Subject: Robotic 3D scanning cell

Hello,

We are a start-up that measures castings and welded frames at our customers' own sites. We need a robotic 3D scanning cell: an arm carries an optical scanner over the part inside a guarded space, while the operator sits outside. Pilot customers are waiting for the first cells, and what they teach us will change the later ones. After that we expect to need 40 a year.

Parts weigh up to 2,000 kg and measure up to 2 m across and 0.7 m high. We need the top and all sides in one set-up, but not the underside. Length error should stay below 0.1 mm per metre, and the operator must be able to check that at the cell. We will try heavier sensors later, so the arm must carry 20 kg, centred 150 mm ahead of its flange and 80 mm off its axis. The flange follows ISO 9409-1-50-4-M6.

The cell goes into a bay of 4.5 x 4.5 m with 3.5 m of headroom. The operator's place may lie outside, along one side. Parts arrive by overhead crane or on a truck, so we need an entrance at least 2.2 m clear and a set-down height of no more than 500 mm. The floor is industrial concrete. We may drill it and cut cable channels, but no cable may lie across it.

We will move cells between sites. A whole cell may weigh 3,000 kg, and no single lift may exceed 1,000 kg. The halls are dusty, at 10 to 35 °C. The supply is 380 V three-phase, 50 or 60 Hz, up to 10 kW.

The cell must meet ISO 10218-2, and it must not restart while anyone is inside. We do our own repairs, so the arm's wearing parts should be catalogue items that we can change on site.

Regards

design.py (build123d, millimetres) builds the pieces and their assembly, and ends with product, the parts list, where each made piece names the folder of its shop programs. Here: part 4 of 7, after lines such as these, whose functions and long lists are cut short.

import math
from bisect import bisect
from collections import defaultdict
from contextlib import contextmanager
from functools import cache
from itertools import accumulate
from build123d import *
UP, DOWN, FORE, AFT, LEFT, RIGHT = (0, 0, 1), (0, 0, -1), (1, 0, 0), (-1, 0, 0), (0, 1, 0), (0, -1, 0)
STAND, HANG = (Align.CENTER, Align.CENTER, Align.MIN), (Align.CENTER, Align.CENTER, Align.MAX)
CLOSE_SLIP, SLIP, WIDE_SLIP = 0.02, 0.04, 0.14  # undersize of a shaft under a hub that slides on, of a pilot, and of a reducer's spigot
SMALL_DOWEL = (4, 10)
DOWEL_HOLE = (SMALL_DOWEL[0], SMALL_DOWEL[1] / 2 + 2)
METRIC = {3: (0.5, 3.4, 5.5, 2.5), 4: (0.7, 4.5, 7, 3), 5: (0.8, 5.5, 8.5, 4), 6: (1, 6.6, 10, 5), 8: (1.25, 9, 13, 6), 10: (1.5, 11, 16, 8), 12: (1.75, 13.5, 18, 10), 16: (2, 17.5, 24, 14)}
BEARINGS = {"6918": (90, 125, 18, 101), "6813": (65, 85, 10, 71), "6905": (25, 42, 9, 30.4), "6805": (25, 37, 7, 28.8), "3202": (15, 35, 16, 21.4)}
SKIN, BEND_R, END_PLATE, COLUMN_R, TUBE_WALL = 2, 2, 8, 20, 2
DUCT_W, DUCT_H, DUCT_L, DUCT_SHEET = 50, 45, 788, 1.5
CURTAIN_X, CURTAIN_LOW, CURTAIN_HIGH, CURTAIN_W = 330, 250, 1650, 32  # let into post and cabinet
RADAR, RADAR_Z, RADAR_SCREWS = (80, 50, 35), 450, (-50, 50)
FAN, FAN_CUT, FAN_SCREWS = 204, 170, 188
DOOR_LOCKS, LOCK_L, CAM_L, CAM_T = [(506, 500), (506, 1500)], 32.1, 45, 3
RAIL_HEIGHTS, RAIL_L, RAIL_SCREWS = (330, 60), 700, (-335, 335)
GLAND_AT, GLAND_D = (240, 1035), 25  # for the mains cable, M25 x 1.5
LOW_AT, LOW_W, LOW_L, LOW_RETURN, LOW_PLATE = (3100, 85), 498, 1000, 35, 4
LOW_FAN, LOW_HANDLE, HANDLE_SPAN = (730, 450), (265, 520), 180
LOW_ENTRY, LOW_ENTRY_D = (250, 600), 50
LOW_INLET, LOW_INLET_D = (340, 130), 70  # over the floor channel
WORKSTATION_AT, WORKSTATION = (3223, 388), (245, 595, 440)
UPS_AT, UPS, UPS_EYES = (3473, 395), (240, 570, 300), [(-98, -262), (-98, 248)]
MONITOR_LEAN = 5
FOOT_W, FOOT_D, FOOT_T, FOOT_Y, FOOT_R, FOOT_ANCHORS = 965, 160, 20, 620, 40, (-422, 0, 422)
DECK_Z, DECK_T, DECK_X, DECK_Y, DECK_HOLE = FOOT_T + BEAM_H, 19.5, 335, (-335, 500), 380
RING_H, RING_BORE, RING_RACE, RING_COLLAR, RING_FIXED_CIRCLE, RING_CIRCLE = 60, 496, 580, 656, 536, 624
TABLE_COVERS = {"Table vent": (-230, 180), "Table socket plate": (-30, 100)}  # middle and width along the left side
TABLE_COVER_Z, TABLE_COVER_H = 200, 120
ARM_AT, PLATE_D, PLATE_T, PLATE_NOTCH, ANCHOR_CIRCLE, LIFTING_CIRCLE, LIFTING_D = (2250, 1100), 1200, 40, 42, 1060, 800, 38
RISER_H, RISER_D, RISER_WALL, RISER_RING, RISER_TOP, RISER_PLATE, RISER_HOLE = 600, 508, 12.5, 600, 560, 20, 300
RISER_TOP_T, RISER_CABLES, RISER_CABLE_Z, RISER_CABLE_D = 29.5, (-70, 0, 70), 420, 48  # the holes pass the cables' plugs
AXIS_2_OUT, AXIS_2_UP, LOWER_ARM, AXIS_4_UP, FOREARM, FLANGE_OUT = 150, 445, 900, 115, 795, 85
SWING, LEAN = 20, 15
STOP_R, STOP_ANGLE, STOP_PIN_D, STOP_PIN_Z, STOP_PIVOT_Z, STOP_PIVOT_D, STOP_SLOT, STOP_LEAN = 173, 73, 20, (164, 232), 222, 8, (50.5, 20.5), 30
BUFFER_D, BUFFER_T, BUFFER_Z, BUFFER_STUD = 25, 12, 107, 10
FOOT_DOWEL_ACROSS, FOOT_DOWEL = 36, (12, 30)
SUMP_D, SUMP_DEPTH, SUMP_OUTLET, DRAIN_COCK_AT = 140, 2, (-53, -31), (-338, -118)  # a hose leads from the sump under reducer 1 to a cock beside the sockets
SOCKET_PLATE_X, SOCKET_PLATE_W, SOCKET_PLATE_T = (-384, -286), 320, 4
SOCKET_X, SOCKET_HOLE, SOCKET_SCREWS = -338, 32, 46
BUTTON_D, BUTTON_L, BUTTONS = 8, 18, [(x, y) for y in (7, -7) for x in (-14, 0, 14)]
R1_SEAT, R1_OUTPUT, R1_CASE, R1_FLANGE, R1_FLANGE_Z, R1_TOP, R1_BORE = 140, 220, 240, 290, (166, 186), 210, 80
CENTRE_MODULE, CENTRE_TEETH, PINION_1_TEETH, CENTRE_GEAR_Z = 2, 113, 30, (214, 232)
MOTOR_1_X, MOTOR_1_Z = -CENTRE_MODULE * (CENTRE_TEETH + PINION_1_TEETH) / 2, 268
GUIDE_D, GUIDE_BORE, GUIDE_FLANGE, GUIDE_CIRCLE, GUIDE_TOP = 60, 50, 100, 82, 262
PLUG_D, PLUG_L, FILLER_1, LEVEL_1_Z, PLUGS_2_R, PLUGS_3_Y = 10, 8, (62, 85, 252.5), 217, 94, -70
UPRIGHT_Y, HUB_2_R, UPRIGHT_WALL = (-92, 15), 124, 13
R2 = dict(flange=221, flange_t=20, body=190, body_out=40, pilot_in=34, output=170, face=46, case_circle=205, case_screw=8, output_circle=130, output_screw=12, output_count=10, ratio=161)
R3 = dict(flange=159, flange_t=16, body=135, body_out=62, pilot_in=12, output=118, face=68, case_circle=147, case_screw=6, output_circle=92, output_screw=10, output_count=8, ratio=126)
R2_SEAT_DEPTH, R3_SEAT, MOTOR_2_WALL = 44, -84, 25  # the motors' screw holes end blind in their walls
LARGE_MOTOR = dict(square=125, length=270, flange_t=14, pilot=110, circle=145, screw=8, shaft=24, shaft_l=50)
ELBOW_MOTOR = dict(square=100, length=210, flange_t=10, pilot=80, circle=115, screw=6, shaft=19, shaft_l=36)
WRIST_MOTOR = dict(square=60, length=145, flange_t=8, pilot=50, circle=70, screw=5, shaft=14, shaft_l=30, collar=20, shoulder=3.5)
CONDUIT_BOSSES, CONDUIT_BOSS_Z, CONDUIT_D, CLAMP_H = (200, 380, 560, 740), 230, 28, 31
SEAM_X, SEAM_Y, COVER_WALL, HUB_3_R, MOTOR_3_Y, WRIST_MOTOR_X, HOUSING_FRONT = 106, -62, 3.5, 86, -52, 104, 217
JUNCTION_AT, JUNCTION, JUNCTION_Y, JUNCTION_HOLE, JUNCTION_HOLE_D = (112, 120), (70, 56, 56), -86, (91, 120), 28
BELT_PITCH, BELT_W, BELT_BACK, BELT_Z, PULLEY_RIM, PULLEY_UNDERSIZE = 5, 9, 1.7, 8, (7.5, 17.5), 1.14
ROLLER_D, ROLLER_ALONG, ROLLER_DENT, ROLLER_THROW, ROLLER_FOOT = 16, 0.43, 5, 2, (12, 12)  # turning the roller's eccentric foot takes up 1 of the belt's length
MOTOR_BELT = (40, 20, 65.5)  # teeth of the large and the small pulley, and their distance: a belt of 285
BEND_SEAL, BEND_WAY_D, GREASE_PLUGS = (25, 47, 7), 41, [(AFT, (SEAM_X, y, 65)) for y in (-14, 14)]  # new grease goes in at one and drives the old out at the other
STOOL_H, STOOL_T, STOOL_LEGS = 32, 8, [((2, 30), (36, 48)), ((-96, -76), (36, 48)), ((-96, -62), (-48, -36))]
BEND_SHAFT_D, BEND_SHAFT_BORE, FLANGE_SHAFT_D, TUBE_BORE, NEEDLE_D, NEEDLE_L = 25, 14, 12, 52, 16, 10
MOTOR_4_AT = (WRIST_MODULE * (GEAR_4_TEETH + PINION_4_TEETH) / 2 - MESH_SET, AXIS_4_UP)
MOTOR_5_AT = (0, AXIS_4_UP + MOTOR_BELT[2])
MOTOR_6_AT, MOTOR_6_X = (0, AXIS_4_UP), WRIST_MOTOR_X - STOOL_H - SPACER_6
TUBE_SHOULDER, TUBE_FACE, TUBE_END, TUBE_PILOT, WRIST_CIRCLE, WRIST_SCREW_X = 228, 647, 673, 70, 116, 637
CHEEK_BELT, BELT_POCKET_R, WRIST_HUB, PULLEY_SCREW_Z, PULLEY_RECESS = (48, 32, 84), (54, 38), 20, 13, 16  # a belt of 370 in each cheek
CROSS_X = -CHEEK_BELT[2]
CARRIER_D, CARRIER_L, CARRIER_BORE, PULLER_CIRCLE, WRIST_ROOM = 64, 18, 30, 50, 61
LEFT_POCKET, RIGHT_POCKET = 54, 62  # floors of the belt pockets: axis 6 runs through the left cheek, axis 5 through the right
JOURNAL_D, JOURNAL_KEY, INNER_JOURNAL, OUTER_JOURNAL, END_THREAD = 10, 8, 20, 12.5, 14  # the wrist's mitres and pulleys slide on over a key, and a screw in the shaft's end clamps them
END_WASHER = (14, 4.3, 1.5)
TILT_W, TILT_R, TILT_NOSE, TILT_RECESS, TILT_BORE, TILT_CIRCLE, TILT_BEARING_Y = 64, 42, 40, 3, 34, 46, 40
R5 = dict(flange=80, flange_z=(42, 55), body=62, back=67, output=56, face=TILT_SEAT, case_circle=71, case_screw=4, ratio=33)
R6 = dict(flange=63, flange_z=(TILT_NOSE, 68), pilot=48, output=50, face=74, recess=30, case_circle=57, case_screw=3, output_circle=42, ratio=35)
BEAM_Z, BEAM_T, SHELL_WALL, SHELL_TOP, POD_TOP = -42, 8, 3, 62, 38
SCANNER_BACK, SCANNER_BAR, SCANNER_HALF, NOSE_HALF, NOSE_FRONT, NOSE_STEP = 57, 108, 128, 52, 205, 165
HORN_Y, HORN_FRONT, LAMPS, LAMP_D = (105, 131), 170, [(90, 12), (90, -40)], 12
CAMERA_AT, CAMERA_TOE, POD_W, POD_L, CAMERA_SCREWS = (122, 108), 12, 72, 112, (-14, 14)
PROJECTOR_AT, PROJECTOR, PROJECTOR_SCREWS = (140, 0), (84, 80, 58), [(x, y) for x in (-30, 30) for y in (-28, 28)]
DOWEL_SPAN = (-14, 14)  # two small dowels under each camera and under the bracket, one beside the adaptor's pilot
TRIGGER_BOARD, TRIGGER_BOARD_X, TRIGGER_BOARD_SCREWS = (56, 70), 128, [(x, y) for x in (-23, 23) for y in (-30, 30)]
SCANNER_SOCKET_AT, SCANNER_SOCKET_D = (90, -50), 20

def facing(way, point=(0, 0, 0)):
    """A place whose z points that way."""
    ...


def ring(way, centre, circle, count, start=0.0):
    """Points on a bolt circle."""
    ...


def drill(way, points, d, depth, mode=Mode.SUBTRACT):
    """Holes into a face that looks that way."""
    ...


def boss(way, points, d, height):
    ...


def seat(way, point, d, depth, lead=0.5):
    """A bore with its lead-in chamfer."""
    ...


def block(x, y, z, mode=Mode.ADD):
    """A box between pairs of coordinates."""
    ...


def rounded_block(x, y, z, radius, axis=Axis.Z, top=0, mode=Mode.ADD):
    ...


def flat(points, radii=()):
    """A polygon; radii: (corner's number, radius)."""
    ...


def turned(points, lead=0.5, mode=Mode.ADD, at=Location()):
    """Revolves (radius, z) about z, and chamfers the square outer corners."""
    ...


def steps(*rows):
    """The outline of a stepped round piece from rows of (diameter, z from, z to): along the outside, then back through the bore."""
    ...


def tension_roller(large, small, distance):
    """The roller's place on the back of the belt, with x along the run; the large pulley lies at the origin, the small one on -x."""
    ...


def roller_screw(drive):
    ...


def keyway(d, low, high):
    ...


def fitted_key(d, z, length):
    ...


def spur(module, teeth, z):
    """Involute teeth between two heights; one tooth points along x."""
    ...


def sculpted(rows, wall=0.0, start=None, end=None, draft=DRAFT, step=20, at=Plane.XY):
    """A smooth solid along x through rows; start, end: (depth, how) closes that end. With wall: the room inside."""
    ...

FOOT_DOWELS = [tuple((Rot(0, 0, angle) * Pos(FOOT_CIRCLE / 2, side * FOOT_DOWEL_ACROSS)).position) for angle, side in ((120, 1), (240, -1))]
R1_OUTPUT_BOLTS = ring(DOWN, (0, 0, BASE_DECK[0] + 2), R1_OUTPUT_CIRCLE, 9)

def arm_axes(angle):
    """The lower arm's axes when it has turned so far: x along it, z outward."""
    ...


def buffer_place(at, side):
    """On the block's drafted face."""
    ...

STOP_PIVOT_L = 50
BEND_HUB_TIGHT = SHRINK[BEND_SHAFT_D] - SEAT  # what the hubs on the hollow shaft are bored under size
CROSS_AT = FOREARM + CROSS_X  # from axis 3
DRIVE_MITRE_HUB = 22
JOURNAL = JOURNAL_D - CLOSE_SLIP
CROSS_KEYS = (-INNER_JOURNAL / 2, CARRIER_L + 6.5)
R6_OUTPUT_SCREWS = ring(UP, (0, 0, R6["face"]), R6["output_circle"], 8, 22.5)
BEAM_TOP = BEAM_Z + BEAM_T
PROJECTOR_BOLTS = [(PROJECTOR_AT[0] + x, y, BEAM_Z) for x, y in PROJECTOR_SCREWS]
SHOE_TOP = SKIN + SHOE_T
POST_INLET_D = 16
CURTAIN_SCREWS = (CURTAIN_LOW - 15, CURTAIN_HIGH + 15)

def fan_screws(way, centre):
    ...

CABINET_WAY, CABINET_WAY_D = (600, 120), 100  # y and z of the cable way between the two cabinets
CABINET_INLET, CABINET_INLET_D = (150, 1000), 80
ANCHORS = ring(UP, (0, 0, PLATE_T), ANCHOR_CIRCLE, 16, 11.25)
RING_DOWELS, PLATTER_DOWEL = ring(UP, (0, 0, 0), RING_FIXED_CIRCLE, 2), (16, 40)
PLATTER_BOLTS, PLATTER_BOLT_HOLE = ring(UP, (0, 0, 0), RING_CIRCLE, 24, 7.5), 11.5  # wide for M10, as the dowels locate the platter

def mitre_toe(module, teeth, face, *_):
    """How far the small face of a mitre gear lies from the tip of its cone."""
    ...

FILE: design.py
def make_base_reducer_output():
    with BuildPart() as output:
        turned(steps((R1_OUTPUT - WIDE_SLIP, R1_SEAT, R1_SEAT + 5), (200, R1_SEAT + 5, R1_FLANGE_Z[0]), (212, *R1_FLANGE_Z), (200, R1_FLANGE_Z[1], R1_TOP - 2), (R1_BORE, R1_TOP - 2, R1_SEAT)))
        drill(UP, [(0, 0, R1_FLANGE_Z[1] + 0.05)], R1_BORE + 12.1, R1_FLANGE_Z[1] - R1_FLANGE_Z[0] + 0.1)
        drill(DOWN, [(x, y, R1_SEAT) for x, y, _ in R1_OUTPUT_BOLTS], 12, 26)
        drill(DOWN, ring(DOWN, (0, 0, R1_SEAT), SUMP_D - 18, 3, 30), 16, R1_TOP - R1_SEAT)  # the cranks' bores, through which the oil runs down
    return output.part


def make_base_reducer_centre_gear():
    with BuildPart() as gear:
        spur(CENTRE_MODULE, CENTRE_TEETH, CENTRE_GEAR_Z)
        turned(steps((R1_BORE - 0.1, R1_SEAT + 12, R1_FLANGE_Z[0]), (R1_BORE + 12, *R1_FLANGE_Z), (R1_BORE - 0.1, R1_FLANGE_Z[1], R1_TOP - 1.9), (R1_BORE + 14, R1_TOP - 1.9, CENTRE_GEAR_Z[0] + 1), (0, CENTRE_GEAR_Z[0] + 1, R1_SEAT + 12)), 0)
        drill(UP, [(0, 0, CENTRE_GEAR_Z[1])], GUIDE_D + 4, 90)
    return gear.part


def make_reducer_case(size):
    inside, t = 0.8 * size["body"] + 0.1, size["flange_t"]
    with BuildPart() as case:
        turned(steps((size["body"] - WIDE_SLIP, -size["pilot_in"], 0), (size["flange"], 0, t), (size["body"], t, size["body_out"]), (inside, size["body_out"], t + 0.05), (inside + 10, t + 0.05, -0.05), (inside, -0.05, -size["pilot_in"])))
        drill(UP, ring(UP, (0, 0, t), size["case_circle"], 12, 15), METRIC[size["case_screw"]][1], t)
    return case.part


def reducer_output_holes(size, start):
    return ring(UP, (0, 0, size["face"]), size["output_circle"], size["output_count"], start)


def make_reducer_output(size, start):
    inside, t = 0.8 * size["body"], size["flange_t"]
    with BuildPart() as output:
        turned(steps((inside, 1 - size["pilot_in"], 0), (inside + 10, 0, t), (inside, t, size["body_out"] + 0.5), (size["output"] - WIDE_SLIP, size["body_out"] + 0.5, size["face"]), (0, size["face"], size["face"] - 8), (42, size["face"] - 8, 1 - size["pilot_in"])))
        drill(UP, reducer_output_holes(size, start), size["output_screw"], 2.2 * size["output_screw"])
    return output.part


def make_reducer_input(size, motor, motor_z):
    """The input gear, keyed to the motor's shaft."""
    with BuildPart() as gear:
        turned(steps((40, motor_z + 5, motor_z + motor["shaft_l"] + 10), (26, motor_z + motor["shaft_l"] + 10, size["face"] - 26), (40, size["face"] - 26, size["face"] - 10), (0, size["face"] - 10, motor_z + 5)))
        drill(DOWN, [(0, 0, motor_z + 5)], motor["shaft"], motor["shaft_l"] - 5)
        keyway(motor["shaft"], motor_z + 5, motor_z + motor["shaft_l"])
    return gear.part


def make_bend_reducer_case():
    low, high = R5["flange_z"]
    with BuildPart() as case:
        turned(steps((R5["flange"] - SLIP, low, high), (R5["body"], high, R5["back"]), (WRIST_HUB + 0.1, R5["back"], 60.05), (50.1, 60.05, 52.05), (58.1, 52.05, 45.95), (50.1, 45.95, low)))
        drill(UP, ring(UP, (0, 0, high), R5["case_circle"], 12, 15), METRIC[R5["case_screw"]][1], high - low)
    return case.part


R5_OUTPUT_HOLES = ring(DOWN, (0, 0, R5["face"]), TILT_CIRCLE, 12, 15)
INPUT_COLLAR = (26, 48, 52)


def input_bore(low, high):
    """Rows down through the bore that an input shaft runs in."""
    d, a, b = INPUT_COLLAR
    return (WRIST_HUB + 0.1, high, b + 0.05), (d + 0.1, b + 0.05, a - 0.05), (WRIST_HUB + 0.1, a - 0.05, low)


def make_bend_reducer_output():
    with BuildPart() as output:
        turned(steps((R5["output"] - SLIP, R5["face"], 41.5), (50, 41.5, 46), (58, 46, 52), (50, 52, 60), *input_bore(35, 60), (0, 35, R5["face"])))
        drill(DOWN, R5_OUTPUT_HOLES, 6, 10)
    return output.part


def wrist_reducer_input(body, journal, way):
    """body, journal: from and to; way: where the journal points."""
    d, a, b = INPUT_COLLAR
    end = journal[way == UP]
    with BuildPart() as shaft:
        turned(steps((WRIST_HUB, body[0], a), (d, a, b), (WRIST_HUB, b, body[1]), (0, *body[::-1])), 0)
        turned(steps((JOURNAL, *journal), (0, *journal[::-1])), 0)
        fitted_key(JOURNAL_D, sum(journal) / 2, JOURNAL_KEY)
        drill(way, [(0, 0, end)], 4, END_THREAD)
    return shaft.part


R5_JOURNAL, R6_JOURNAL = (RIGHT_POCKET, RIGHT_POCKET + OUTER_JOURNAL), (LEFT_POCKET - CARRIER_L - INNER_JOURNAL, LEFT_POCKET - CARRIER_L)


def make_bend_reducer_input():
    return wrist_reducer_input((36, R5_JOURNAL[0]), R5_JOURNAL, UP)


def make_flange_reducer_case():
    low, high = R6["flange_z"]
    with BuildPart() as case:
        turned(steps((R6["pilot"] - SLIP, low - TILT_RECESS, low), (R6["flange"], low, high), (R6["output"] + 0.1, high, 61.95), (44.1, 61.95, 56.05), (50.1, 56.05, 49.95), (44.1, 49.95, 42.95), (WRIST_HUB + 0.1, 42.95, low - TILT_RECESS)))
        drill(UP, ring(UP, (0, 0, high), R6["case_circle"], 12, 15), METRIC[R6["case_screw"]][1], high - low)
    return case.part


def make_flange_reducer_output():
    with BuildPart() as output:
        turned(steps((44, 43, 50), (50, 50, 56), (44, 56, 62), (R6["output"], 62, R6["face"]), (0, R6["face"], 61), *input_bore(43, 61)))
        seat(UP, (0, 0, R6["face"]), R6["recess"], TILT_RECESS)
        drill(UP, R6_OUTPUT_SCREWS, 4, 10)
    return output.part


def make_flange_reducer_input():
    return wrist_reducer_input((R6_JOURNAL[1], 60), R6_JOURNAL, DOWN)


# Fittings and electrical units: the face that they are fixed to is z = 0

def make_socket():
    with BuildPart() as socket:
        rounded_block((-21, 21), (-21, 21), (0, 3), 4)
        turned(steps((SOCKET_HOLE - 1, -16, 0), (30, 0, 22), (36, 22, 44), (28, 44, 62), (0, 62, -16)))
        drill(UP, ring(UP, (0, 0, 3), SOCKET_SCREWS, 4, 45), METRIC[4][1], 3)
    return socket.part


def make_junction():
    w, h, d = JUNCTION
    with BuildPart() as hood:
        rounded_block((-w / 2, w / 2), (-d / 2, d / 2), (0, h), 9, top=5)
        boss(DOWN, [(JUNCTION_HOLE[0] - JUNCTION_AT[0], 0, 0)], JUNCTION_HOLE_D - 1, SEAM_Y - JUNCTION_Y + 2)
        drill(UP, [(8, v, h) for v in (-20, 20)], 10, h - 8)
        drill(UP, [(8, v, h) for v in (-20, 20)], METRIC[5][1], h)
    return hood.part


def make_conduit_clamp():
    with BuildPart() as clamp:
        boss(DOWN, [(0, 0, 0)], 8, 11)
        boss(UP, [(0, 0, 0)], 19, 13)
        turned(steps((CONDUIT_D + 14, -12, 12), (CONDUIT_D + 2, 12, -12)), 2, at=facing(FORE, (0, 0, CLAMP_H)))
    return clamp.part


def make_unit(w, h, depth, screws=(), d=5.5, ear=3, corner=3):
    """A cased unit, with ears where screws pass."""
    with BuildPart() as unit:
        rounded_block((-w / 2, w / 2), (-h / 2, h / 2), (0, depth), corner)
        for x, y in screws:
            block((min(x, 0) - 8, max(x, 0) + 8), (min(y, 0) - 8, max(y, 0) + 8), (0, ear))
            drill(UP, [(x, y, ear)], d, ear)
    return unit.part


def make_rail_device(w, h, depth):
    with BuildPart() as device:
        rounded_block((-w / 2, w / 2), (-h / 2, h / 2), (4, 0.7 * depth), 2)
        rounded_block((-w / 2, w / 2), (-22.5, 22.5), (0.7 * depth - 1, depth), 1.5)
        block((-w, w), (-17.5, 17.5), (6.5, 7.5), Mode.SUBTRACT)
        block((-w, w), (-16.9, 16.9), (0, 6.5), Mode.SUBTRACT)
        for y in (-20, 20):  # frees the two catches
            block((-w, w), (y - 1, y + 1), (0, 26), Mode.SUBTRACT)
    return device.part


def make_din_rail():
    half = [(13.5, 0), (13.5, 6.5), (17.5, 6.5), (17.5, 7.5), (12.5, 7.5), (12.5, 1)]  # EN 60715 TH35-7.5
    with BuildPart() as rail:
        extrude(Plane.YZ * flat(half + [(-y, z) for y, z in half[::-1]]), amount=RAIL_L / 2, both=True)
        drill(UP, [(u, 0, 1) for u in RAIL_SCREWS], METRIC[6][1], 1)
    return rail.part


def louvres(w, h, depth, pitch):
    for k in range(-int(h / 2 / pitch), int(h / 2 / pitch) + 1):
        block((-w / 2, w / 2), (k * pitch - pitch / 4, k * pitch + pitch / 4), (depth - 5, depth), Mode.SUBTRACT)


def sunk_screws(points, depth):
    drill(UP, [(x, y, depth) for x, y, _ in points], 10.5, depth - 4)
    drill(UP, [(x, y, depth) for x, y, _ in points], 5.5, depth)


def make_filter_fan():
    with BuildPart() as fan:
        rounded_block((-FAN / 2, FAN / 2), (-FAN / 2, FAN / 2), (0, 24), 4)
        rounded_block((0.5 - FAN_CUT / 2, FAN_CUT / 2 - 0.5), (0.5 - FAN_CUT / 2, FAN_CUT / 2 - 0.5), (-45, 0), 6)
        louvres(FAN_CUT, FAN_CUT, 24, 18)
        sunk_screws(fan_screws(UP, (0, 0, 0)), 24)
    return fan.part


def make_table_cover(name):
    w = TABLE_COVERS[name][1]
    with BuildPart() as cover:
        rounded_block((-w / 2, w / 2), (-TABLE_COVER_H / 2, TABLE_COVER_H / 2), (0, 10), 3)
        if name == "Table vent":
            louvres(w - 36, TABLE_COVER_H - 30, 10, 12)
        else:
            drill(UP, [(0, v, 10) for v in (-20, 20)], 28, 6)
        sunk_screws([(u * (w / 2 - 8), v * (TABLE_COVER_H / 2 - 8), 0) for u in (-1, 1) for v in (-1, 1)], 10)
    return cover.part


def make_light_curtain():
    with BuildPart() as curtain:
        block((-CURTAIN_W / 2, CURTAIN_W / 2), (CURTAIN_LOW, CURTAIN_HIGH), (-38, 0))
        rounded_block((-CURTAIN_W / 2 - 6, CURTAIN_W / 2 + 6), (CURTAIN_SCREWS[0] - 10, CURTAIN_SCREWS[1] + 10), (0, 2), 4)
        drill(UP, [(0, z, 2) for z in CURTAIN_SCREWS], 5.5, 2)
    return curtain.part


def make_radar():
    w, h, depth = RADAR
    with BuildPart() as radar:
        block((-w / 2, w / 2), (-h / 2, h / 2), (-depth, 0))
        rounded_block((RADAR_SCREWS[0] - 8, RADAR_SCREWS[1] + 8), (-h / 2 - 6, h / 2 + 6), (0, 2), 4)
        drill(UP, [(u, 0, 2) for u in RADAR_SCREWS], 5.5, 2)
    return radar.part


def panel_device(*outline):
    """A device on a 22 mm threaded collar, to IEC 60947-5-1."""
    with BuildPart() as device:
        turned([(0, -30), (11, -30), (11, 0), *outline, (0, outline[-1][1])], 1)
    return device.part


def make_contact_block(w, h, depth):
    """It goes on the collar from behind and clamps the panel."""
    with BuildPart() as body:
        rounded_block((-w / 2, w / 2), (-h / 2, h / 2), (0, depth), 3)
        drill(DOWN, [(0, 0, 0)], 22, 30)
    return body.part


def make_stop_button():
    return panel_device((20, 0), (20, 36), (35, 40), (35, 54), (22, 60))


def make_reset_button():
    return panel_device((15, 0), (15, 10), (11, 10), (11, 13))


def make_isolator():
    return panel_device((24, 0), (24, 12), (18, 14), (18, 30), (21, 32), (21, 48))


def make_signal_tower():
    return panel_device((20, 0), (20, 40), *[p for k in range(4) for p in ((30, 42 + 52 * k), (32, 44 + 52 * k), (32, 90 + 52 * k), (30, 92 + 52 * k))])


def make_home_switch():
    with BuildPart() as switch:
        turned(steps((12, -30, DECK_T + 4), (0, DECK_T + 4, -30)))
    return switch.part


def make_handle():
    with BuildPart() as handle:
        with BuildLine() as path:
            FilletPolyline((-HANDLE_SPAN / 2, 0, 0), (-HANDLE_SPAN / 2, 0, 60), (HANDLE_SPAN / 2, 0, 60), (HANDLE_SPAN / 2, 0, 0), radius=16)
        with BuildSketch(Pos(-HANDLE_SPAN / 2, 0, 0)):
            Circle(9)
        sweep(path=path.line)
        drill(DOWN, [(side * HANDLE_SPAN / 2, 0, 0) for side in (-1, 1)], 6, 16)
    return handle.part


def make_workstation():
    w, d, h = WORKSTATION
    with BuildPart() as tower:
        rounded_block((-w / 2, w / 2), (-d / 2, d / 2), (0, h), 8, Axis.Y)
        for y in (-230, 225):
            block((-w, w), (y - 2, y + 2), (h - 3, h), Mode.SUBTRACT)
        block((-20, 20), (145, 190), (h - 4, h), Mode.SUBTRACT)
        for z in range(40, 300, 20):
            block((20 - w / 2, w / 2 - 20), (d / 2 - 5, d / 2), (z, z + 10), Mode.SUBTRACT)
    return tower.part


def make_power_unit():
    with BuildPart() as unit:
        add(make_unit(*UPS, corner=6))
        drill(UP, [(*at, UPS[2]) for at in UPS_EYES], 12, 26)
    return unit.part


def make_monitor():
    with BuildPart() as screen:
        rounded_block((-283, 283), (0, 10), (0, 335), 4, Axis.Y)
        rounded_block((-140, 140), (9, 22), (60, 230), 9, Axis.Y)
        block((-275, 275), (0, 1), (18, 327), Mode.SUBTRACT)
    with BuildPart() as monitor:
        turned([(0, 0), (98, 0), (98, 8), (40, 16), (0, 16)], 2)
        rounded_block((-20, 20), (35, 65), (10, 330), 8)
        block((-40, 40), (-6, 45), (250, 330))
        with Locations(Pos(0, -34, 130) * Rot(-MONITOR_LEAN, 0, 0)):
            add(screen.part)
    return monitor.part


def make_keyboard():
    with BuildPart() as keyboard:
        rounded_block((-168, 168), (-56, 56), (0, 12), 5)
        with Locations((0, 0, 12)), GridLocations(19, 19, 17, 5):
            Box(16, 16, 4, align=STAND)
    return keyboard.part


def make_mouse():
    with BuildPart() as mouse:
        add(sculpted([(-62, -30, 30, -9, 30, 2.5, -1), (-10, -32, 32, -9, 38, 2.5, -1), (62, -29, 29, -9, 22, 3, -1)], start=(34, "dome"), end=(24, "dome"), step=8))
        block((-70, 70), (-40, 40), (-10, 0), Mode.SUBTRACT)
        boss(LEFT, [(34, -3.5, 21)], 22, 7)
    return mouse.part


def make_pendant():
    """It lies in its cradle."""
    with BuildPart() as pendant:
        rounded_block((-95, 28), (-100, 102), (0, 26), 4, top=3)
        rounded_block((-132, 110), (-62, 44), (18, 72), 32, top=16)
        rounded_block((66, 132), (-80, 92), (18, 64), 26, top=12)
        boss(UP, [(100, 66, 60)], 34, 24)
        boss(UP, [(100, -40, 60)], 20, 34)
    return pendant.part


def make_stop_box():
    with BuildPart() as box:
        add(make_unit(72, 72, 56, corner=8))
        with Locations((0, 0, 56)), GridLocations(56, 56, 2, 2):
            Cylinder(4, 3, align=HANG, mode=Mode.SUBTRACT)  # the lid's screws
    return box.part


def make_stop_box_button():
    with BuildPart() as button:
        turned([(0, 0), (14, 0), (14, 16), (20, 18), (20, 28), (13, 32), (0, 32)], 0)
    return button.part


def make_camera():
    with BuildPart() as camera:
        rounded_block((-24, 24), (-22, 22), (BEAM_TOP, 22), 3, Axis.X)
        turned(steps((30, 23, 32), (40, 32, 72), (0, 68, 23)), at=facing(FORE, (0, 0, -4)))
        drill(DOWN, [(x, 0, BEAM_TOP) for x in CAMERA_SCREWS], 4, 12)
        drill(DOWN, [(0, y, BEAM_TOP) for y in DOWEL_SPAN], *DOWEL_HOLE)
    return camera.part


PROJECTOR_TOP = BEAM_TOP + PROJECTOR[2]
TRIGGER_POSTS = [(TRIGGER_BOARD_X + x, y, PROJECTOR_TOP) for x, y in TRIGGER_BOARD_SCREWS]


def make_projector():
    back, front = PROJECTOR_AT[0] - PROJECTOR[0] / 2, PROJECTOR_AT[0] + PROJECTOR[0] / 2
    with BuildPart() as projector:
        block((back, front), (-PROJECTOR[1] / 2, PROJECTOR[1] / 2), (BEAM_TOP, PROJECTOR_TOP))
        turned(steps((40, front - 1, NOSE_FRONT - 5), (0, NOSE_FRONT - 8, front - 1)), at=facing(FORE, (0, 0, -4)))
        for y in range(-20, 21, 5):  # heat sink
            block((back - 14, back), (y - 1, y + 1), (BEAM_TOP + 6, PROJECTOR_TOP - 6))
        drill(DOWN, [(x, y, BEAM_TOP) for x, y, _ in PROJECTOR_BOLTS], 4, 12)
        drill(UP, TRIGGER_POSTS, 3, 9)
    return projector.part


def make_scanner_socket():
    with BuildPart() as socket:
        turned(steps((SCANNER_SOCKET_D, -10, 0), (25, 0, 30), (0, 30, -10)))
    return socket.part


# The product's lists, filled in the order of assembly

pieces, places, bodies, joins, stack = {}, defaultdict(list), defaultdict(list, ground=[]), [], [[]]
mounted, legs = [], []
STEEL, SHEET, ALLOY, ALUMINIUM, CAST_ALLOY, IRON = "mild steel S235", "steel DC01", "alloy steel 42CrMo4", "aluminium 6061-T6", "aluminium A356", "ductile iron"
GALVANISED, GEAR_STEEL, SHAFTING = "galvanised steel DX51D", "case-hardening steel 16MnCr5", "hardened shaft steel"
BLACK, WHITE, DARK, GREY = "#333333 paint", "#f4f4f2 paint", "#262626 plastic", "#9a9c9e plastic"


def made(material, finish, *names):
    for name in names:
        pieces[name] = {"folder": name.lower().replace(" ", "_"), "material": material, "finish": finish}


def bought(name, what, finish=None, grams=None, threads=None, material=None):
    pieces[name] = {"bought": what, **{k: v for k, v in (("finish", finish), ("grams", grams), ("threads", threads), ("material", material)) if v}}


def thread(way, points, d, depth, male=False, pitch=None):
    return [{"male": male, "d": d, "pitch": pitch or METRIC[d][0], "from": list(p), "to": list(Vector(p) - Vector(way) * depth)} for p in points]


def point(at, *p):
    return [round(v, 3) for v in (at * Pos(*p)).position]


def heading(at, way):
    return [round(v, 6) for v in (at * Pos(way)).position - at.position]


def copy(name, at, body):
    places[name].append(at)
    bodies[body].append(label := f"{name}-{len(places[name])}")
    return label


def step(labels, at, way, travel):
    """way: where it comes from, or a list of moves from its place outward."""
    route = {"path": [heading(at, move) for move in way]} if isinstance(way, list) else {"from": heading(at, way), "travel": travel}
    stack[-1].append({"put": labels, **(route if any("put" in s for s in stack[-1]) else {})})


def fit(name, at, body="ground", way=UP, travel=60, **held):
    """Puts a piece in from that way (in its own axes). held: the kind of join, and the copies that it is joined to."""
    label = copy(name, at, body)
    step([label], at, way, travel)
    joins.extend([label, other, kind] for kind, others in held.items() for other in ([others] if isinstance(others, str) else others))
    return label


def fit_all(name, ats, body="ground", way=UP, travel=60, **held):
    labels = [copy(name, at, body) for at in ats]
    step(labels, ats[0], way, travel)
    joins.extend([label, other, kind] for kind, other in held.items() for label in labels)
    return labels


def fit_unit(parts, at, way=UP, travel=60):
    """The parts of one bought unit, each on its body."""
    labels = [copy(name, at, body) for name, body in parts]
    step(labels, at, way, travel)
    return labels


def screws(name, at, way, points, body="ground", lift=0.0, travel=None, then=()):
    """Screws or nuts whose heads look that way; lift: the thickness that they clamp, over the points; then: further moves that bring them clear."""
    travel = travel or float(name.rpartition("x")[2]) + 3
    labels = [copy(name, at * facing(way, p) * Pos(0, 0, lift), body) for p in points]
    step(labels, at, [Vector(way) * travel, *then] if then else way, travel)
    return labels


def bearing(size, at, inner, outer, shaft=None, housing=None, way=UP, travel=50):
    rings = fit_unit([(f"Bearing {size} inner ring", inner), (f"Bearing {size} outer ring", outer)], at, way, travel)
    joins.extend([a, b, "press"] for a, b in zip(rings, (shaft, housing)) if b)
    return rings


@contextmanager
def aside(name, at, way, travel=0):
    """What is fitted inside this is built aside, then put in as one."""
    stack.append([])
    yield
    done = stack.pop()
    stack[-1].append({"group": name, "steps": done})
    step([f"@{name}"], at, way, travel)


made(SHEET, BLACK, "Guard panel", "Cable duct", "Corner outer skin", "Corner inner skin", "Corner duct wall", "Corner duct lid", "Post inner half", "Post outer half", "Cabinet guard end", "Cabinet entrance end",
     "Cabinet back", "Low cabinet end", "Low cabinet front", "Low cabinet door", "Low cabinet back", "Stand body", "Stand end", "Hood left side", "Hood right side", "Hood top", "Hood hatch", "Post hatch")
made(STEEL, BLACK, "Corner plate", "Post plate", "Cabinet roof", "Cabinet floor", "Cabinet rail", "Weld boss", "Low cabinet plate", "Low cabinet floor", "Floor plate", "Riser ring", "Riser tube", "Riser top",
     "Panel shoe", "Stand sole", "Table foot", "Table beam", "Table cross beam", "Table deck")
made(STEEL, "#333333 paint", "Platter")
made(SHEET, WHITE, "Cabinet front", "Fan panel", "Switch panel")
made(STEEL, WHITE, "Desk leg", "Desk end rail", "Desk long rail", "Socket plate", "Button cover")
made(GALVANISED, "zinc steel", "Mounting plate")
made("PC", "clear", "Guard window")
made("MDF", "white paint", "Desk top")
made(IRON, WHITE, "Base", "Frame", "Lower arm")
made(CAST_ALLOY, WHITE, "Arm housing", "Tube", "Wrist housing")
made(ALUMINIUM, WHITE, "Bearing cap", "Left wrist cover", "Right wrist cover", "Tilt housing")
made(ALUMINIUM, "aluminium", "Motor stool", "Motor spacer", "Guide tube", "Bearing spacer")
made(ALUMINIUM, "black anodised aluminium", "Scanner adaptor", "Scanner bracket", "Optical beam")
made("PA12", WHITE, "Motor cover", "Shoulder cap", "Button lid")
made("PA12", "#555555 paint", "Scanner shell")
made(GEAR_STEEL, "steel", "Base pinion", "Roll pinion", "Roll gear", "Table pinion")
made(ALLOY, "steel", "Bend shaft", "Cross shaft", "Bearing carrier", "Trunnion")
made(SHAFTING, "steel", "Flange shaft")
made(ALLOY, "blackened steel", "Tool flange", "Stop pin")
made("FR4", "green", "Brake board", "Trigger board")

# The arm's cap screws are class 12.9 and go in with thread locker
CAP_SCREW_SIZES = [(3, 6), (3, 35), (4, 8), (4, 10), (4, 12), (4, 14), (4, 16), (4, 20), (5, 12), (5, 16), (5, 40), (5, 50), (6, 10), (6, 12), (6, 20), (6, 30), (6, 90), (8, 25), (8, 35),
                   (10, 30), (10, 35), (10, 40), (10, 50), (12, 40), (12, 55), (16, 65)]
for d, length in CAP_SCREW_SIZES:
    bought(f"Screw M{d}x{length}", f"ISO4762 M{d}x{length}", "blackened steel" if d > 8 else None)
bought("Button screw M6x16", "ISO7380 M6x16", "blackened steel")
bought("Tapping screw 4.8x13", "TAPPING 4.8x13", "blackened steel")
bought("Tapping screw 4.8x60", "TAPPING 4.8x60")
bought("Nut M6", "ISO4032 M6")
bought("Window nut", "lock nut M6 with captive washer 18", "zinc steel", 5, thread(UP, [(0, 0, 7.6)], 6, 7.6), "steel")
bought("Weld nut", "hexagon weld nut DIN 929 M12", "steel", 14, thread(UP, [(0, 0, 10)], 12, 10), STEEL)
bought("Switch nut", "ISO4035 M12x1")
bought("End washer", "wide washer 4.3 x 14 x 1.5", "steel", material="steel")
bought("Plug", "taper screw plug DIN 906 M10 x 1, with thread sealant", "zinc steel", 4, thread(UP, [(0, 0, 0)], PLUG_D, PLUG_L, True, 1), "steel")
bought("O-ring", "ORING 55x3", "black rubber", material="rubber NBR")
bought("Earth stud", "earthing weld stud M6 x 16 with large flange, ring terminal, toothed washer and nut", "zinc steel", 9, material=STEEL)
bought("Mains gland", "cable gland M25 x 1.5 with strain relief, for 11 to 17", "brass", 60, thread(UP, [(0, 0, 0)], GLAND_D, END_PLATE, True, 1.5), "brass")
bought("Washer M16", "ISO7089 M16")
bought("Clinch nut", "CLINCH M6")
bought("Insert M5", "INSERT M5x8")
bought("Insert M4", "INSERT M4x6")
bought("Dowel", "ISO2338 6x14")
DOWEL_SIZES = {f"Dowel {d}x{length}": (d, length) for d, length in (SMALL_DOWEL, (STOP_PIVOT_D, STOP_PIVOT_L), FOOT_DOWEL, PLATTER_DOWEL)}
for name in DOWEL_SIZES:
    bought(name, f"ISO2338 {name[6:]}")
bought("Diamond pin 4x10", "diamond locating pin 4 x 10, hardened and ground, slip-fit shank", "steel", material="steel")
bought("Buffer", "polyurethane buffer 25 x 12 with stud M8", "black rubber", 18, thread(UP, [(0, 0, 0)], 8, BUFFER_STUD, True))
bought("Magnet", "neodymium disc magnet 6 x 3", "steel", material="steel")
# Hose fittings: what, thread length, tail, nose
FITTINGS = {"Hose nipple": ("hose nipple M10 x 1 for oil hose 8, with thread sealant and hose clip", 8, None, (7, 14)),
            "Drain cock": ("bulkhead drain cock M10 x 1 for oil hose 8, with screw cap and hose clip", SOCKET_PLATE_T + 2, (7, 14), (13, 24)),
            "Grease nipple": ("bulkhead grease nipple M10 x 1 for grease hose 6", 10, (6, 8), (6.5, 10))}
for name, (what, length, *_) in FITTINGS.items():
    bought(name, what, "brass", 25, thread(UP, [(0, 0, 0)], PLUG_D, length, True, 1), "brass")
bought("Nipple nut", "lock nut M10 x 1", "brass", 4, thread(UP, [(0, 0, 4)], PLUG_D, 4, pitch=1), "brass")
bought("Spare gland", "cable gland M25 x 1.5 with blanking insert", DARK, 20, thread(UP, [(0, 0, 0)], GLAND_D, END_PLATE, True, 1.5))
bought("Gland nut", "lock nut M25 x 1.5", DARK, 5, thread(UP, [(0, 0, 5)], GLAND_D, 5, pitch=1.5))
bought("Hinge socket", "weld-on lift-off hinge for a pin of 6, upper half", "zinc steel", 20, material=STEEL)
bought("Long hinge pin", "weld-on lift-off hinge with a pin of 6, lower half on a long arm", "zinc steel", 65, material=STEEL)
bought("Short hinge pin", "weld-on lift-off hinge with a pin of 6, lower half", "zinc steel", 20, material=STEEL)
LOCK = "quarter-turn cabinet lock M22 for a double-bit key, with a detent at both ends"
bought("Lock housing", LOCK, "chrome", 55, thread(UP, [(0, 0, 0)], 22, 30, True, 1))
bought("Lock barrel", LOCK, "chrome", 35, thread(DOWN, [(0, 0, 0.3 - LOCK_L - CAM_T)], 4, END_THREAD))
bought("Flat cam", "cam 45 for a quarter-turn lock, flat", "zinc steel", 24, material="steel")
bought("Cranked cam", "cam 45 for a quarter-turn lock, cranked 28", "zinc steel", 36, material="steel")
bought("Standoff", "hexagon standoff M3 x 10, male and female", "brass", 2, thread(UP, [(0, 0, 10)], 3, 7) + thread(UP, [(0, 0, 0)], 3, 6, True))
# Floor anchors: thread, and the thickness that they clamp
ANCHOR_SIZES = {"Plate anchor": (16, PLATE_T), "Table anchor": (16, FOOT_T), "Cabinet anchor": (12, END_PLATE), "Duct anchor": (12, SHOE_TOP + DUCT_SHEET), "Panel anchor": (12, SHOE_TOP)}
for name, (d, grip) in ANCHOR_SIZES.items():
    bought(name, f"wedge anchor M{d} for concrete, with nut and washer, to clamp {grip:g}", "blackened steel", material="steel")
bought("Eye bolt", "lifting eye bolt DIN 580 M12", "zinc steel", 180, thread(UP, [(0, 0, 0)], 12, 20, True), "steel")
bought("Panel nut", "lock nut M22 x 1", DARK, 4, thread(UP, [(0, 0, 6)], 22, 6, pitch=1))
bought("Button nut", "ring nut M8 x 0.75", "steel", 1, thread(UP, [(0, 0, 2.5)], BUTTON_D, 2.5, pitch=0.75))
bought("Lamp nut", "ring nut M12 x 1", DARK, 1, thread(UP, [(0, 0, 3)], LAMP_D, 3, pitch=1))
# Cable grommets: hole, and how deep they sit in it
BUSH_SIZES = {f"Cable bush {hole}": (hole, wall) for hole, wall in ((POST_INLET_D, SKIN), (RISER_CABLE_D, 30), (LOW_ENTRY_D, SKIN), (LOW_INLET_D, LOW_PLATE), (CABINET_INLET_D, END_PLATE), (CABINET_WAY_D, SKIN))}
for name, (hole, _) in BUSH_SIZES.items():
    bought(name, f"cable grommet for a hole of {hole}", "black rubber", material="rubber EPDM")
KEY_SIZES = {"Key 3x3x8": (JOURNAL_D, JOURNAL_KEY), "Key 8x5x10": (BEND_SHAFT_D, 10)}
for name in KEY_SIZES:
    bought(name, f"parallel key DIN 6885 {name[4:]}, quenched and tempered", "steel", material=ALLOY)
for size, (bore, outside, width, _) in BEARINGS.items():
    for part, share in (("inner", 0.35), ("outer", 0.65)):
        if size == "6805":
            bought(f"Bearing {size} {part} ring", f"BEARING {size}")
        else:
            bought(f"Bearing {size} {part} ring", f"{'double-row angular-contact' if size == '3202' else 'deep-groove'} ball bearing {size}, {bore} x {outside} x {width}", "steel",
                   round(share * 0.0042 * (outside ** 2 - bore ** 2) * width), material="bearing steel 100Cr6")
bought("Needle bearing", "drawn-cup needle bearing HK1210, 12 x 16 x 10", "steel", 5, material="bearing steel 100Cr6")
SEALS = {"Guide seal": (GUIDE_D, 80, 8), "Tube seal": (100, 120, 8), "Bend seal": BEND_SEAL, "Tilt seal": (65, 80, 6)}
for name, size in SEALS.items():
    bought(name, "radial lip seal DIN 3760, {} x {} x {}".format(*size), "black rubber", round(size[0] / 3), material="rubber NBR")

# Mitre gears: module, teeth, face, hub, hub's end, bore, half turned, what a shrunk bore is under size
SMALL_MITRE = (1.5, 20, 7, WRIST_HUB, LEFT_POCKET - CARRIER_L, JOURNAL_D)
MITRES = {"Bend drive mitre": (2, 28, 9, 36, CROSS_AT - TUBE_END, BEND_SHAFT_D, False, BEND_HUB_TIGHT), "Bend cross mitre": (2, 28, 9, WRIST_HUB, RIGHT_POCKET - CARRIER_L, JOURNAL_D, True),
          "Flange drive mitre": (*SMALL_MITRE[:4], DRIVE_MITRE_HUB, JOURNAL_D, False), "Flange cross mitre": (*SMALL_MITRE, True), "Idler mitre": (*SMALL_MITRE, False), "Flange mitre": (*SMALL_MITRE, True)}
for name, size in MITRES.items():
    bought(name, "hardened mitre bevel gear, module {:g}, {} teeth, keyed bore {}, hub to {:g}".format(*size[:2], size[5], size[4]), "steel", material=ALLOY)
# Pulleys: teeth, whether the flange is the outer one, hub, from and to, bore, what a shrunk bore is under size
PULLEYS = {"Bend pulley": (MOTOR_BELT[0], False, 38, (1, PULLEY_RIM[0]), BEND_SHAFT_D, BEND_HUB_TIGHT), "Motor pulley": (MOTOR_BELT[1], True, 24, (PULLEY_RIM[1], STOOL_H - WRIST_MOTOR["shoulder"]), WRIST_MOTOR["shaft"], 0),
           "Cross pulley": (CHEEK_BELT[1], False, WRIST_HUB, (0, PULLEY_RIM[0]), JOURNAL_D, 0), "Side pulley": (CHEEK_BELT[0], True, WRIST_HUB, (0, PULLEY_RIM[0]), JOURNAL_D, 0)}
for name, (teeth, *_, bore, _) in PULLEYS.items():
    metal = "aluminium" if bore == JOURNAL_D else "steel"
    bought(name, f"{metal} timing pulley HTD 5M, {teeth} teeth, for a belt of 9, with one flange, bored {bore} with keyway", metal, material=ALUMINIUM if bore == JOURNAL_D else "steel C45")
for name, length in (("Motor belt", 285), ("Cheek belt", 370)):
    bought(name, f"timing belt HTD {length}-5M-9", "black rubber", material="rubber")
bought("Tension roller", "belt tension roller 16 x 10 on sealed needles, with an eccentric foot for M4", "steel", material="steel")
bought("Coupling", "rigid shaft coupling with two clamp screws and keyways, bores 14 and 10", "steel", 110, material="steel C45")

for kind, size, what, grams in (("Motor", LARGE_MOTOR, "AC servo motor 400 V 3 kW, 9.5 N m rated, 24 N m peak, 5000 rpm, with 24 V holding brake, resolver, shaft seal and O-ring", (4600, 3900, 2500, 1300, 200)),
                                ("Elbow motor", ELBOW_MOTOR, "AC servo motor 400 V 1.3 kW, 4 N m rated, 12 N m peak, 5000 rpm, with 24 V holding brake, resolver, shaft seal and O-ring", (2200, 1900, 1200, 700, 200))):
    for part, finish, weight in zip(("case", "stator", "rotor", "brake", "resolver"), (WHITE, "copper", "steel", "blackened steel", "brass"), grams):
        bought(f"{kind} {part}", what, finish, weight)
for kind, what, grams in (("Gearmotor", "AC servo gearmotor 400 V 400 W with 24 V holding brake, resolver and low-backlash planetary gearhead 25:1 on taper roller bearings, 30 N m rated, 70 N m peak, 3500 N radial", (3200, 350)),
                          ("Wrist motor", "AC servo motor 400 V 600 W, 1.9 N m rated, 6.7 N m peak, 6000 rpm, with 24 V holding brake, resolver and shaft seal", (1950, 140))):
    for part, finish, weight in zip(("case", "shaft"), (DARK, "steel"), grams):
        bought(f"{kind} {part}", what, finish, weight)
for part, finish, grams in (("case", GREY, 31000), ("shaft", "steel", 2200)):
    bought(f"Table drive {part}", "AC servo gearmotor 400 V 1.5 kW with 24 V holding brake, absolute encoder and right-angle planetary gearhead 80:1, 350 N m rated, 700 N m peak", finish, grams)
SLEWING = "preloaded four-point slewing bearing, 496 x 702 x 60, outer ring geared module 6 x 115, sealed, with grease nipples"
bought("Slewing inner ring", SLEWING, "steel", 28000, material=ALLOY)
bought("Slewing outer ring", SLEWING, "steel", 40000, thread(UP, [(x, y, RING_H) for x, y, _ in PLATTER_BOLTS], 10, 24), ALLOY)
REDUCER = "hollow cycloidal reducer 36.75:1 with main bearings, oil seal, O-rings and centre gear, 1180 N m rated, 2900 N m peak"
bought("Base reducer case", REDUCER, "steel", 11000)
bought("Base reducer output", REDUCER, "steel", 12500, thread(DOWN, [(x, y, R1_SEAT) for x, y, _ in R1_OUTPUT_BOLTS], 12, 26))
bought("Base reducer centre gear", REDUCER, "steel", 4000)
for kind, size, start, rating, grams in (("Shoulder", R2, 0, "1225 N m rated, 3060 N m peak", (5600, 8300, 700)), ("Elbow", R3, 22.5, "412 N m rated, 1030 N m peak", (2500, 3800, 450))):
    what = f"cycloidal reducer {size['ratio']}:1 with main bearings, oil seal and O-rings, {rating}"
    bought(f"{kind} reducer case", what, WHITE, grams[0])
    bought(f"{kind} reducer output", what, "steel", grams[1], thread(UP, reducer_output_holes(size, start), size["output_screw"], 2.2 * size["output_screw"]))
    bought(f"{kind} reducer input", what, "steel", grams[2])

for kind, size, rating, finish, grams, holes, end in (
        ("Bend", R5, "78 N m rated, 156 N m peak", "steel", (440, 450, 75), thread(DOWN, R5_OUTPUT_HOLES, 6, 10), thread(UP, [(0, 0, R5_JOURNAL[1])], 4, END_THREAD)),
        ("Flange", R6, "37 N m rated, 74 N m peak", WHITE, (340, 350, 75), thread(UP, R6_OUTPUT_SCREWS, 4, 10), thread(DOWN, [(0, 0, R6_JOURNAL[0])], 4, END_THREAD))):
    what = f"compact cycloidal reducer {size['ratio']}:1 with main bearings, sealed and greased, lost motion under 1.5 minutes, {rating}"
    bought(f"{kind} reducer case", what, finish, grams[0])
    bought(f"{kind} reducer output", what, "steel", grams[1], holes)
    bought(f"{kind} reducer input", what, "steel", grams[2], end)

bought("Arm socket", "keyed circular flange socket with its plug, 630 V 25 A", "zinc steel", 260)
bought("Junction", "hooded multipole connector for the four upper motors, 500 V 16 A", WHITE, 320)
bought("Conduit clamp", "swivel conduit clamp 28 with stud M8", DARK, 40, thread(UP, [(0, 0, 0)], 8, 11, True))
bought("Measuring unit", "serial measurement board for six resolvers, 24 V, cased, with its backup battery", GREY, 420)
bought("Camera", "GigE camera 12 megapixel, 12 V 4 W, with 16 mm lens and blue filter", DARK, 310, thread(DOWN, [(x, 0, BEAM_TOP) for x in CAMERA_SCREWS], 4, 12))
bought("Projector", "blue LED fringe projector, 24 V 45 W, with heat sink and fan", DARK, 900, thread(DOWN, [(x, y, BEAM_TOP) for x, y, _ in PROJECTOR_BOLTS], 4, 12) + thread(UP, TRIGGER_POSTS, 3, 9))
bought("Scanner lamp", "LED indicator M12, 24 V 20 mA", "white plastic", 2, thread(UP, [(0, 0, 0)], LAMP_D, 10, True, 1))
bought("Brake button", "flat push button M8, sealed, 24 V 1 A", "#d6d6d6 plastic", 5, thread(UP, [(0, 0, 0)], BUTTON_D, 10, True, 0.75))
bought("Scanner socket", "keyed hybrid socket M20 with its plug, 24 V, trigger and two Ethernet lines", "zinc steel", 70, thread(DOWN, [(0, 0, -BEAM_T)], SCANNER_SOCKET_D, BEAM_T, True, 1.5))
bought("Home switch", "inductive proximity switch M12, 24 V", "brass", 35, thread(UP, [(0, 0, DECK_T + 4)], 12, DECK_T + 34, True, 1))
COLLAR = thread(UP, [(0, 0, 0)], 22, 30, True, 1)
bought("Table stop button", "latching emergency stop head, 70 mm mushroom", "#8c1c28 plastic", 80, COLLAR)
bought("Isolator", "lockable handle for a main isolator", "#d8302c plastic", 80, COLLAR)
bought("Reset button", "lit push button, blue, flush", "#2858b8 plastic", 25, COLLAR)
bought("Reset contacts", "contact block, one closing contact and an LED, 24 V 3 A", DARK, 40, thread(DOWN, [(0, 0, 0)], 22, 30, pitch=1))
bought("Radar", "safety radar sensor PL d for restart prevention, 5 m and 110 degrees, two safe outputs, 24 V 3 W", DARK, 260)
bought("Calibration target", "certified calibration plate 396 x 664, black carbon fibre with inlaid white ceramic dots at 20", "#3a3a3a plastic", 4900)
pieces["Calibration target"]["inside"] = "white plastic"
BLOCK_SIZES = {"Stop contacts": (30, 44, 46), "Reset contacts": (30, 44, 46), "Isolator contacts": (52, 56, 60)}
bought("Stop contacts", "contact block, two opening contacts, 24 V 3 A", DARK, 40, thread(DOWN, [(0, 0, 0)], 22, 30, pitch=1))
bought("Isolator contacts", "main isolator switch, three poles, 400 V 32 A, finger-safe", GREY, 180, thread(DOWN, [(0, 0, 0)], 22, 30, pitch=1))
bought("Signal tower", "signal tower with four LED tiers, 24 V 6 W", "#c4c4c4 plastic", 480, COLLAR)
bought("Light curtain", "safety light curtain type 4, 1400 mm, 24 V 5 W (emitter or receiver)", DARK, 1900)
bought("Filter fan", "filter fan 204 x 204, 24 V 12 W", DARK, 900)
bought("Table vent", "louvred vent cover 180 x 120", DARK, 160)
bought("Table socket plate", "service socket plate 100 x 120", DARK, 120)
bought("Handle", "bow handle 180, M6", DARK, 240, thread(DOWN, [(side * HANDLE_SPAN / 2, 0, 0) for side in (-1, 1)], 6, 16))
bought("Rail", "DIN rail TH35-7.5, 700 long", "zinc steel", 230, material="steel")
# Rail devices: what, width, height, depth, rail, place along it, grams
RAIL_DEVICES = {"Breaker": ("circuit breaker, three poles, 400 V 25 A", 54, 90, 76, 0, 270, 380), "Mains filter": ("mains filter, three phases, 400 V 25 A", 70, 140, 120, 0, 170, 1300),
                "Contactor": ("safety contactor, three poles and a mirror contact, 400 V 25 A, coil 24 V", 45, 86, 98, 0, 60, 420), "Power supply": ("power supply 400 V to 24 V 20 A", 80, 124, 128, 0, -200, 1200),
                "Drive breaker": ("circuit breaker, three poles, 400 V 10 A", 54, 90, 76, 0, -65, 380), "Supply breaker": ("circuit breaker, three poles, 400 V 6 A", 54, 90, 76, 0, -125, 380),
                "Control breaker": ("circuit breaker, two poles, 400 V 6 A", 36, 90, 76, 0, -270, 260),
                "Socket breaker": ("circuit breaker with 30 mA earth-leakage trip, 230 V 10 A", 36, 90, 76, 1, 290, 220), "Fuse module": ("electronic fuse, 24 V, six channels of up to 4 A", 36, 90, 76, 1, -70, 150),
                "Earth block": ("earth terminal block, eight ways, bonded to the rail", 50, 70, 60, 1, 100, 160),
                "PLC": ("PLC with 24 V inputs and outputs", 130, 100, 76, 1, -200, 520), "Safety controller": ("safety controller, two channels, with monitored reset and contactor feedback, 24 V", 68, 100, 114, 1, 0, 330),
                "Network switch": ("Ethernet switch, eight ports, 24 V 6 W", 54, 134, 104, 1, 200, 600)}
for name, (what, *_, grams) in RAIL_DEVICES.items():
    bought(name, what, GREY, grams)
bought("Table servo drive", "servo drive 400 V 1.5 kW, 5 A rated, 15 A peak, with 24 V logic supply, brake output and safe torque off", DARK, 2800)
bought("Arm controller", "six-axis robot controller, 400 V 6 kW, with separate inputs for its drives and for its computer and brake supply, and safe zone limits", GREY, 42000)
bought("Workstation", "tower workstation 230 V 900 W", "#575757 plastic", 22000)
bought("Power unit", "uninterruptible power supply 230 V 2 kW", "#303030 plastic", 30000, thread(UP, [(*at, UPS[2]) for at in UPS_EYES], 12, 26))
bought("Monitor", "24 inch monitor on its foot, 230 V 25 W", "#3a3a3a plastic", 5200)
bought("Keyboard", "wireless keyboard", "#3c3c3c plastic", 480)
bought("Mouse pad", "mouse pad 200 x 250", DARK, 90)
bought("Mouse", "wireless mouse", "#404040 plastic", 100)
bought("Pendant", "teach pendant in its cradle, 24 V", "#353535 plastic", 1500)
bought("Stop box", "emergency stop station, two channels, 24 V", "#f2c21c plastic", 170)
bought("Stop box button", "emergency stop station, two channels, 24 V", "#d8401c plastic", 30)

ORIGIN = Location()


def dowels(size, at, way, points, into, body="ground"):
    """Pressed half their length into a face that looks that way."""
    d, length = size
    fit_all(f"Dowel {d}x{length}", [at * facing(way, p) * Pos(0, 0, -length / 2) for p in points], body, UP, length, press=into)


# Riser
FLOOR_PLATE = Pos(*ARM_AT, 0)
BASE = FLOOR_PLATE * Pos(0, 0, RISER_H) * Rot(0, 0, 90)
plate_1 = fit("Floor plate", FLOOR_PLATE)
ring_1 = fit("Riser ring", FLOOR_PLATE * Pos(0, 0, PLATE_T), weld=plate_1)
tube_1 = fit("Riser tube", FLOOR_PLATE * Rot(0, 0, 90), weld=ring_1)
riser_top = fit("Riser top", BASE * Pos(0, 0, -RISER_TOP_T), weld=tube_1)
dowels(FOOT_DOWEL, BASE, UP, FOOT_DOWELS, riser_top)
mounted += [plate_1, *screws("Plate anchor", FLOOR_PLATE, UP, ANCHORS, travel=120)]

# Arm
FRAME = BASE * Rot(0, 0, SWING)
SHOULDER = FRAME * Pos(AXIS_2_OUT, 0, AXIS_2_UP) * Rot(0, LEAN, 0)
LOWER = SHOULDER * arm_axes(0)
ELBOW = SHOULDER * Pos(0, 0, LOWER_ARM) * Rot(0, -LEAN, 0)
TUBE = ELBOW * facing(FORE, (0, 0, AXIS_4_UP))
WRIST = ELBOW * Pos(FOREARM, 0, AXIS_4_UP)
TOOL = WRIST * Pos(FLANGE_OUT, 0, 0)
MOTOR_1 = FRAME * facing(DOWN, (MOTOR_1_X, 0, MOTOR_1_Z))
MOTOR_2 = FRAME * facing(RIGHT, (AXIS_2_OUT, UPRIGHT_Y[1], AXIS_2_UP))
MOTOR_3 = ELBOW * facing(RIGHT, (0, MOTOR_3_Y, 0))
REDUCER_2, REDUCER_3 = FRAME * facing(RIGHT, (AXIS_2_OUT, UPRIGHT_Y[0], AXIS_2_UP)), ELBOW * facing(RIGHT, (0, R3_SEAT, 0))
MOTOR_4 = ELBOW * facing(FORE, (WRIST_MOTOR_X, *MOTOR_4_AT)) * Rot(0, 0, 180)
MOTOR_5 = ELBOW * facing(FORE, (WRIST_MOTOR_X - STOOL_H, *MOTOR_5_AT)) * Rot(0, 0, -90)
MOTOR_6 = ELBOW * facing(FORE, (MOTOR_6_X, *MOTOR_6_AT))
BEND_LINE = TUBE * Rot(0, 0, -90)
CROSS_5, CROSS_6 = (WRIST * facing(way, (CROSS_X, 0, 0)) for way in (RIGHT, LEFT))
TRUNNION_5, TRUNNION_6, FLANGE = (WRIST * facing(way) for way in (RIGHT, LEFT, FORE))


def motor(kind, body, rotor):
    return [(f"{kind} {part}", rotor if part == "rotor" else body) for part in ("case", "stator", "rotor", "brake", "resolver")]


def key(name, at, z, body, shaft):
    return fit(name, at * Pos(0, 0, z), body, FORE, 12, press=shaft)


def plugs(at, holes, body):
    for way, p in holes:
        fit("Plug", at * facing(way, p), body, UP, PLUG_L + 3)


def panel_mounted(name, at, wall, behind, body="ground"):
    """A device from the front, and its nut or contact block from behind."""
    fit(name, at, body, UP, 35)
    fit(behind, at * facing(DOWN, (0, 0, -wall)), body, UP, 32)


def buffers(at, stops, body):
    for stop in stops:
        fit("Buffer", at * buffer_place(*stop), body, UP, BUFFER_STUD + 3)


def earth_stud(at, on, body="ground"):
    fit("Earth stud", at, body, travel=20, weld=on)


def cable_bush(hole, at, sheet):
    name = f"Cable bush {hole}"
    wall = BUSH_SIZES[name][1]
    fit(name, at, travel=wall + 10, **{"snap" if wall == SKIN else "press": sheet})


# Hubs of 14 and more go onto their keyed shafts at 160 degrees C, so no force passes through a motor's bearings; these shrink fits are listed as pressed

def end_screw(at, way, z, body, length):
    """It clamps a hub that has slid onto its journal."""
    screws("End washer", at, way, [(0, 0, z)], body, travel=20)
    screws(f"Screw M4x{length}", at, way, [(0, 0, z)], body, END_WASHER[2], 25)


def slide_on_mitre(name, at, body, length):
    fit(name, at, body, DOWN, 30)
    end_screw(at, DOWN, mitre_toe(*MITRES[name]), body, length)


def slide_on_pulley(name, at, body):
    fit(name, at, body, UP, 20)
    end_screw(at, UP, PULLEY_SCREW_Z, body, 12)


def tension(at, drive, body):
    fit("Tension roller", at * tension_roller(*drive), body, UP, 20)
    screws("Screw M4x20", at, UP, [roller_screw(drive)], body, ROLLER_FOOT[1], 30)


def build_cross_shaft(at, floor, body, carrier, carried_by, mitre, screw):
    """On the bench, where both its ends are free: bearing, shaft, keys and mitre go into their carrier."""
    seat_at = at * Pos(0, 0, floor - CARRIER_L)
    inner, _ = bearing("3202", seat_at, body, carried_by, housing=carrier, way=DOWN, travel=30)
    shaft = fit("Cross shaft", seat_at, body, UP, 45, press=inner)
    for z in CROSS_KEYS:
        fit("Key 3x3x8", seat_at * Pos(0, 0, z), body, [(4, 0, 0), (0, 0, math.copysign(30, z))], press=shaft)
    slide_on_mitre(mitre, at, body, screw)
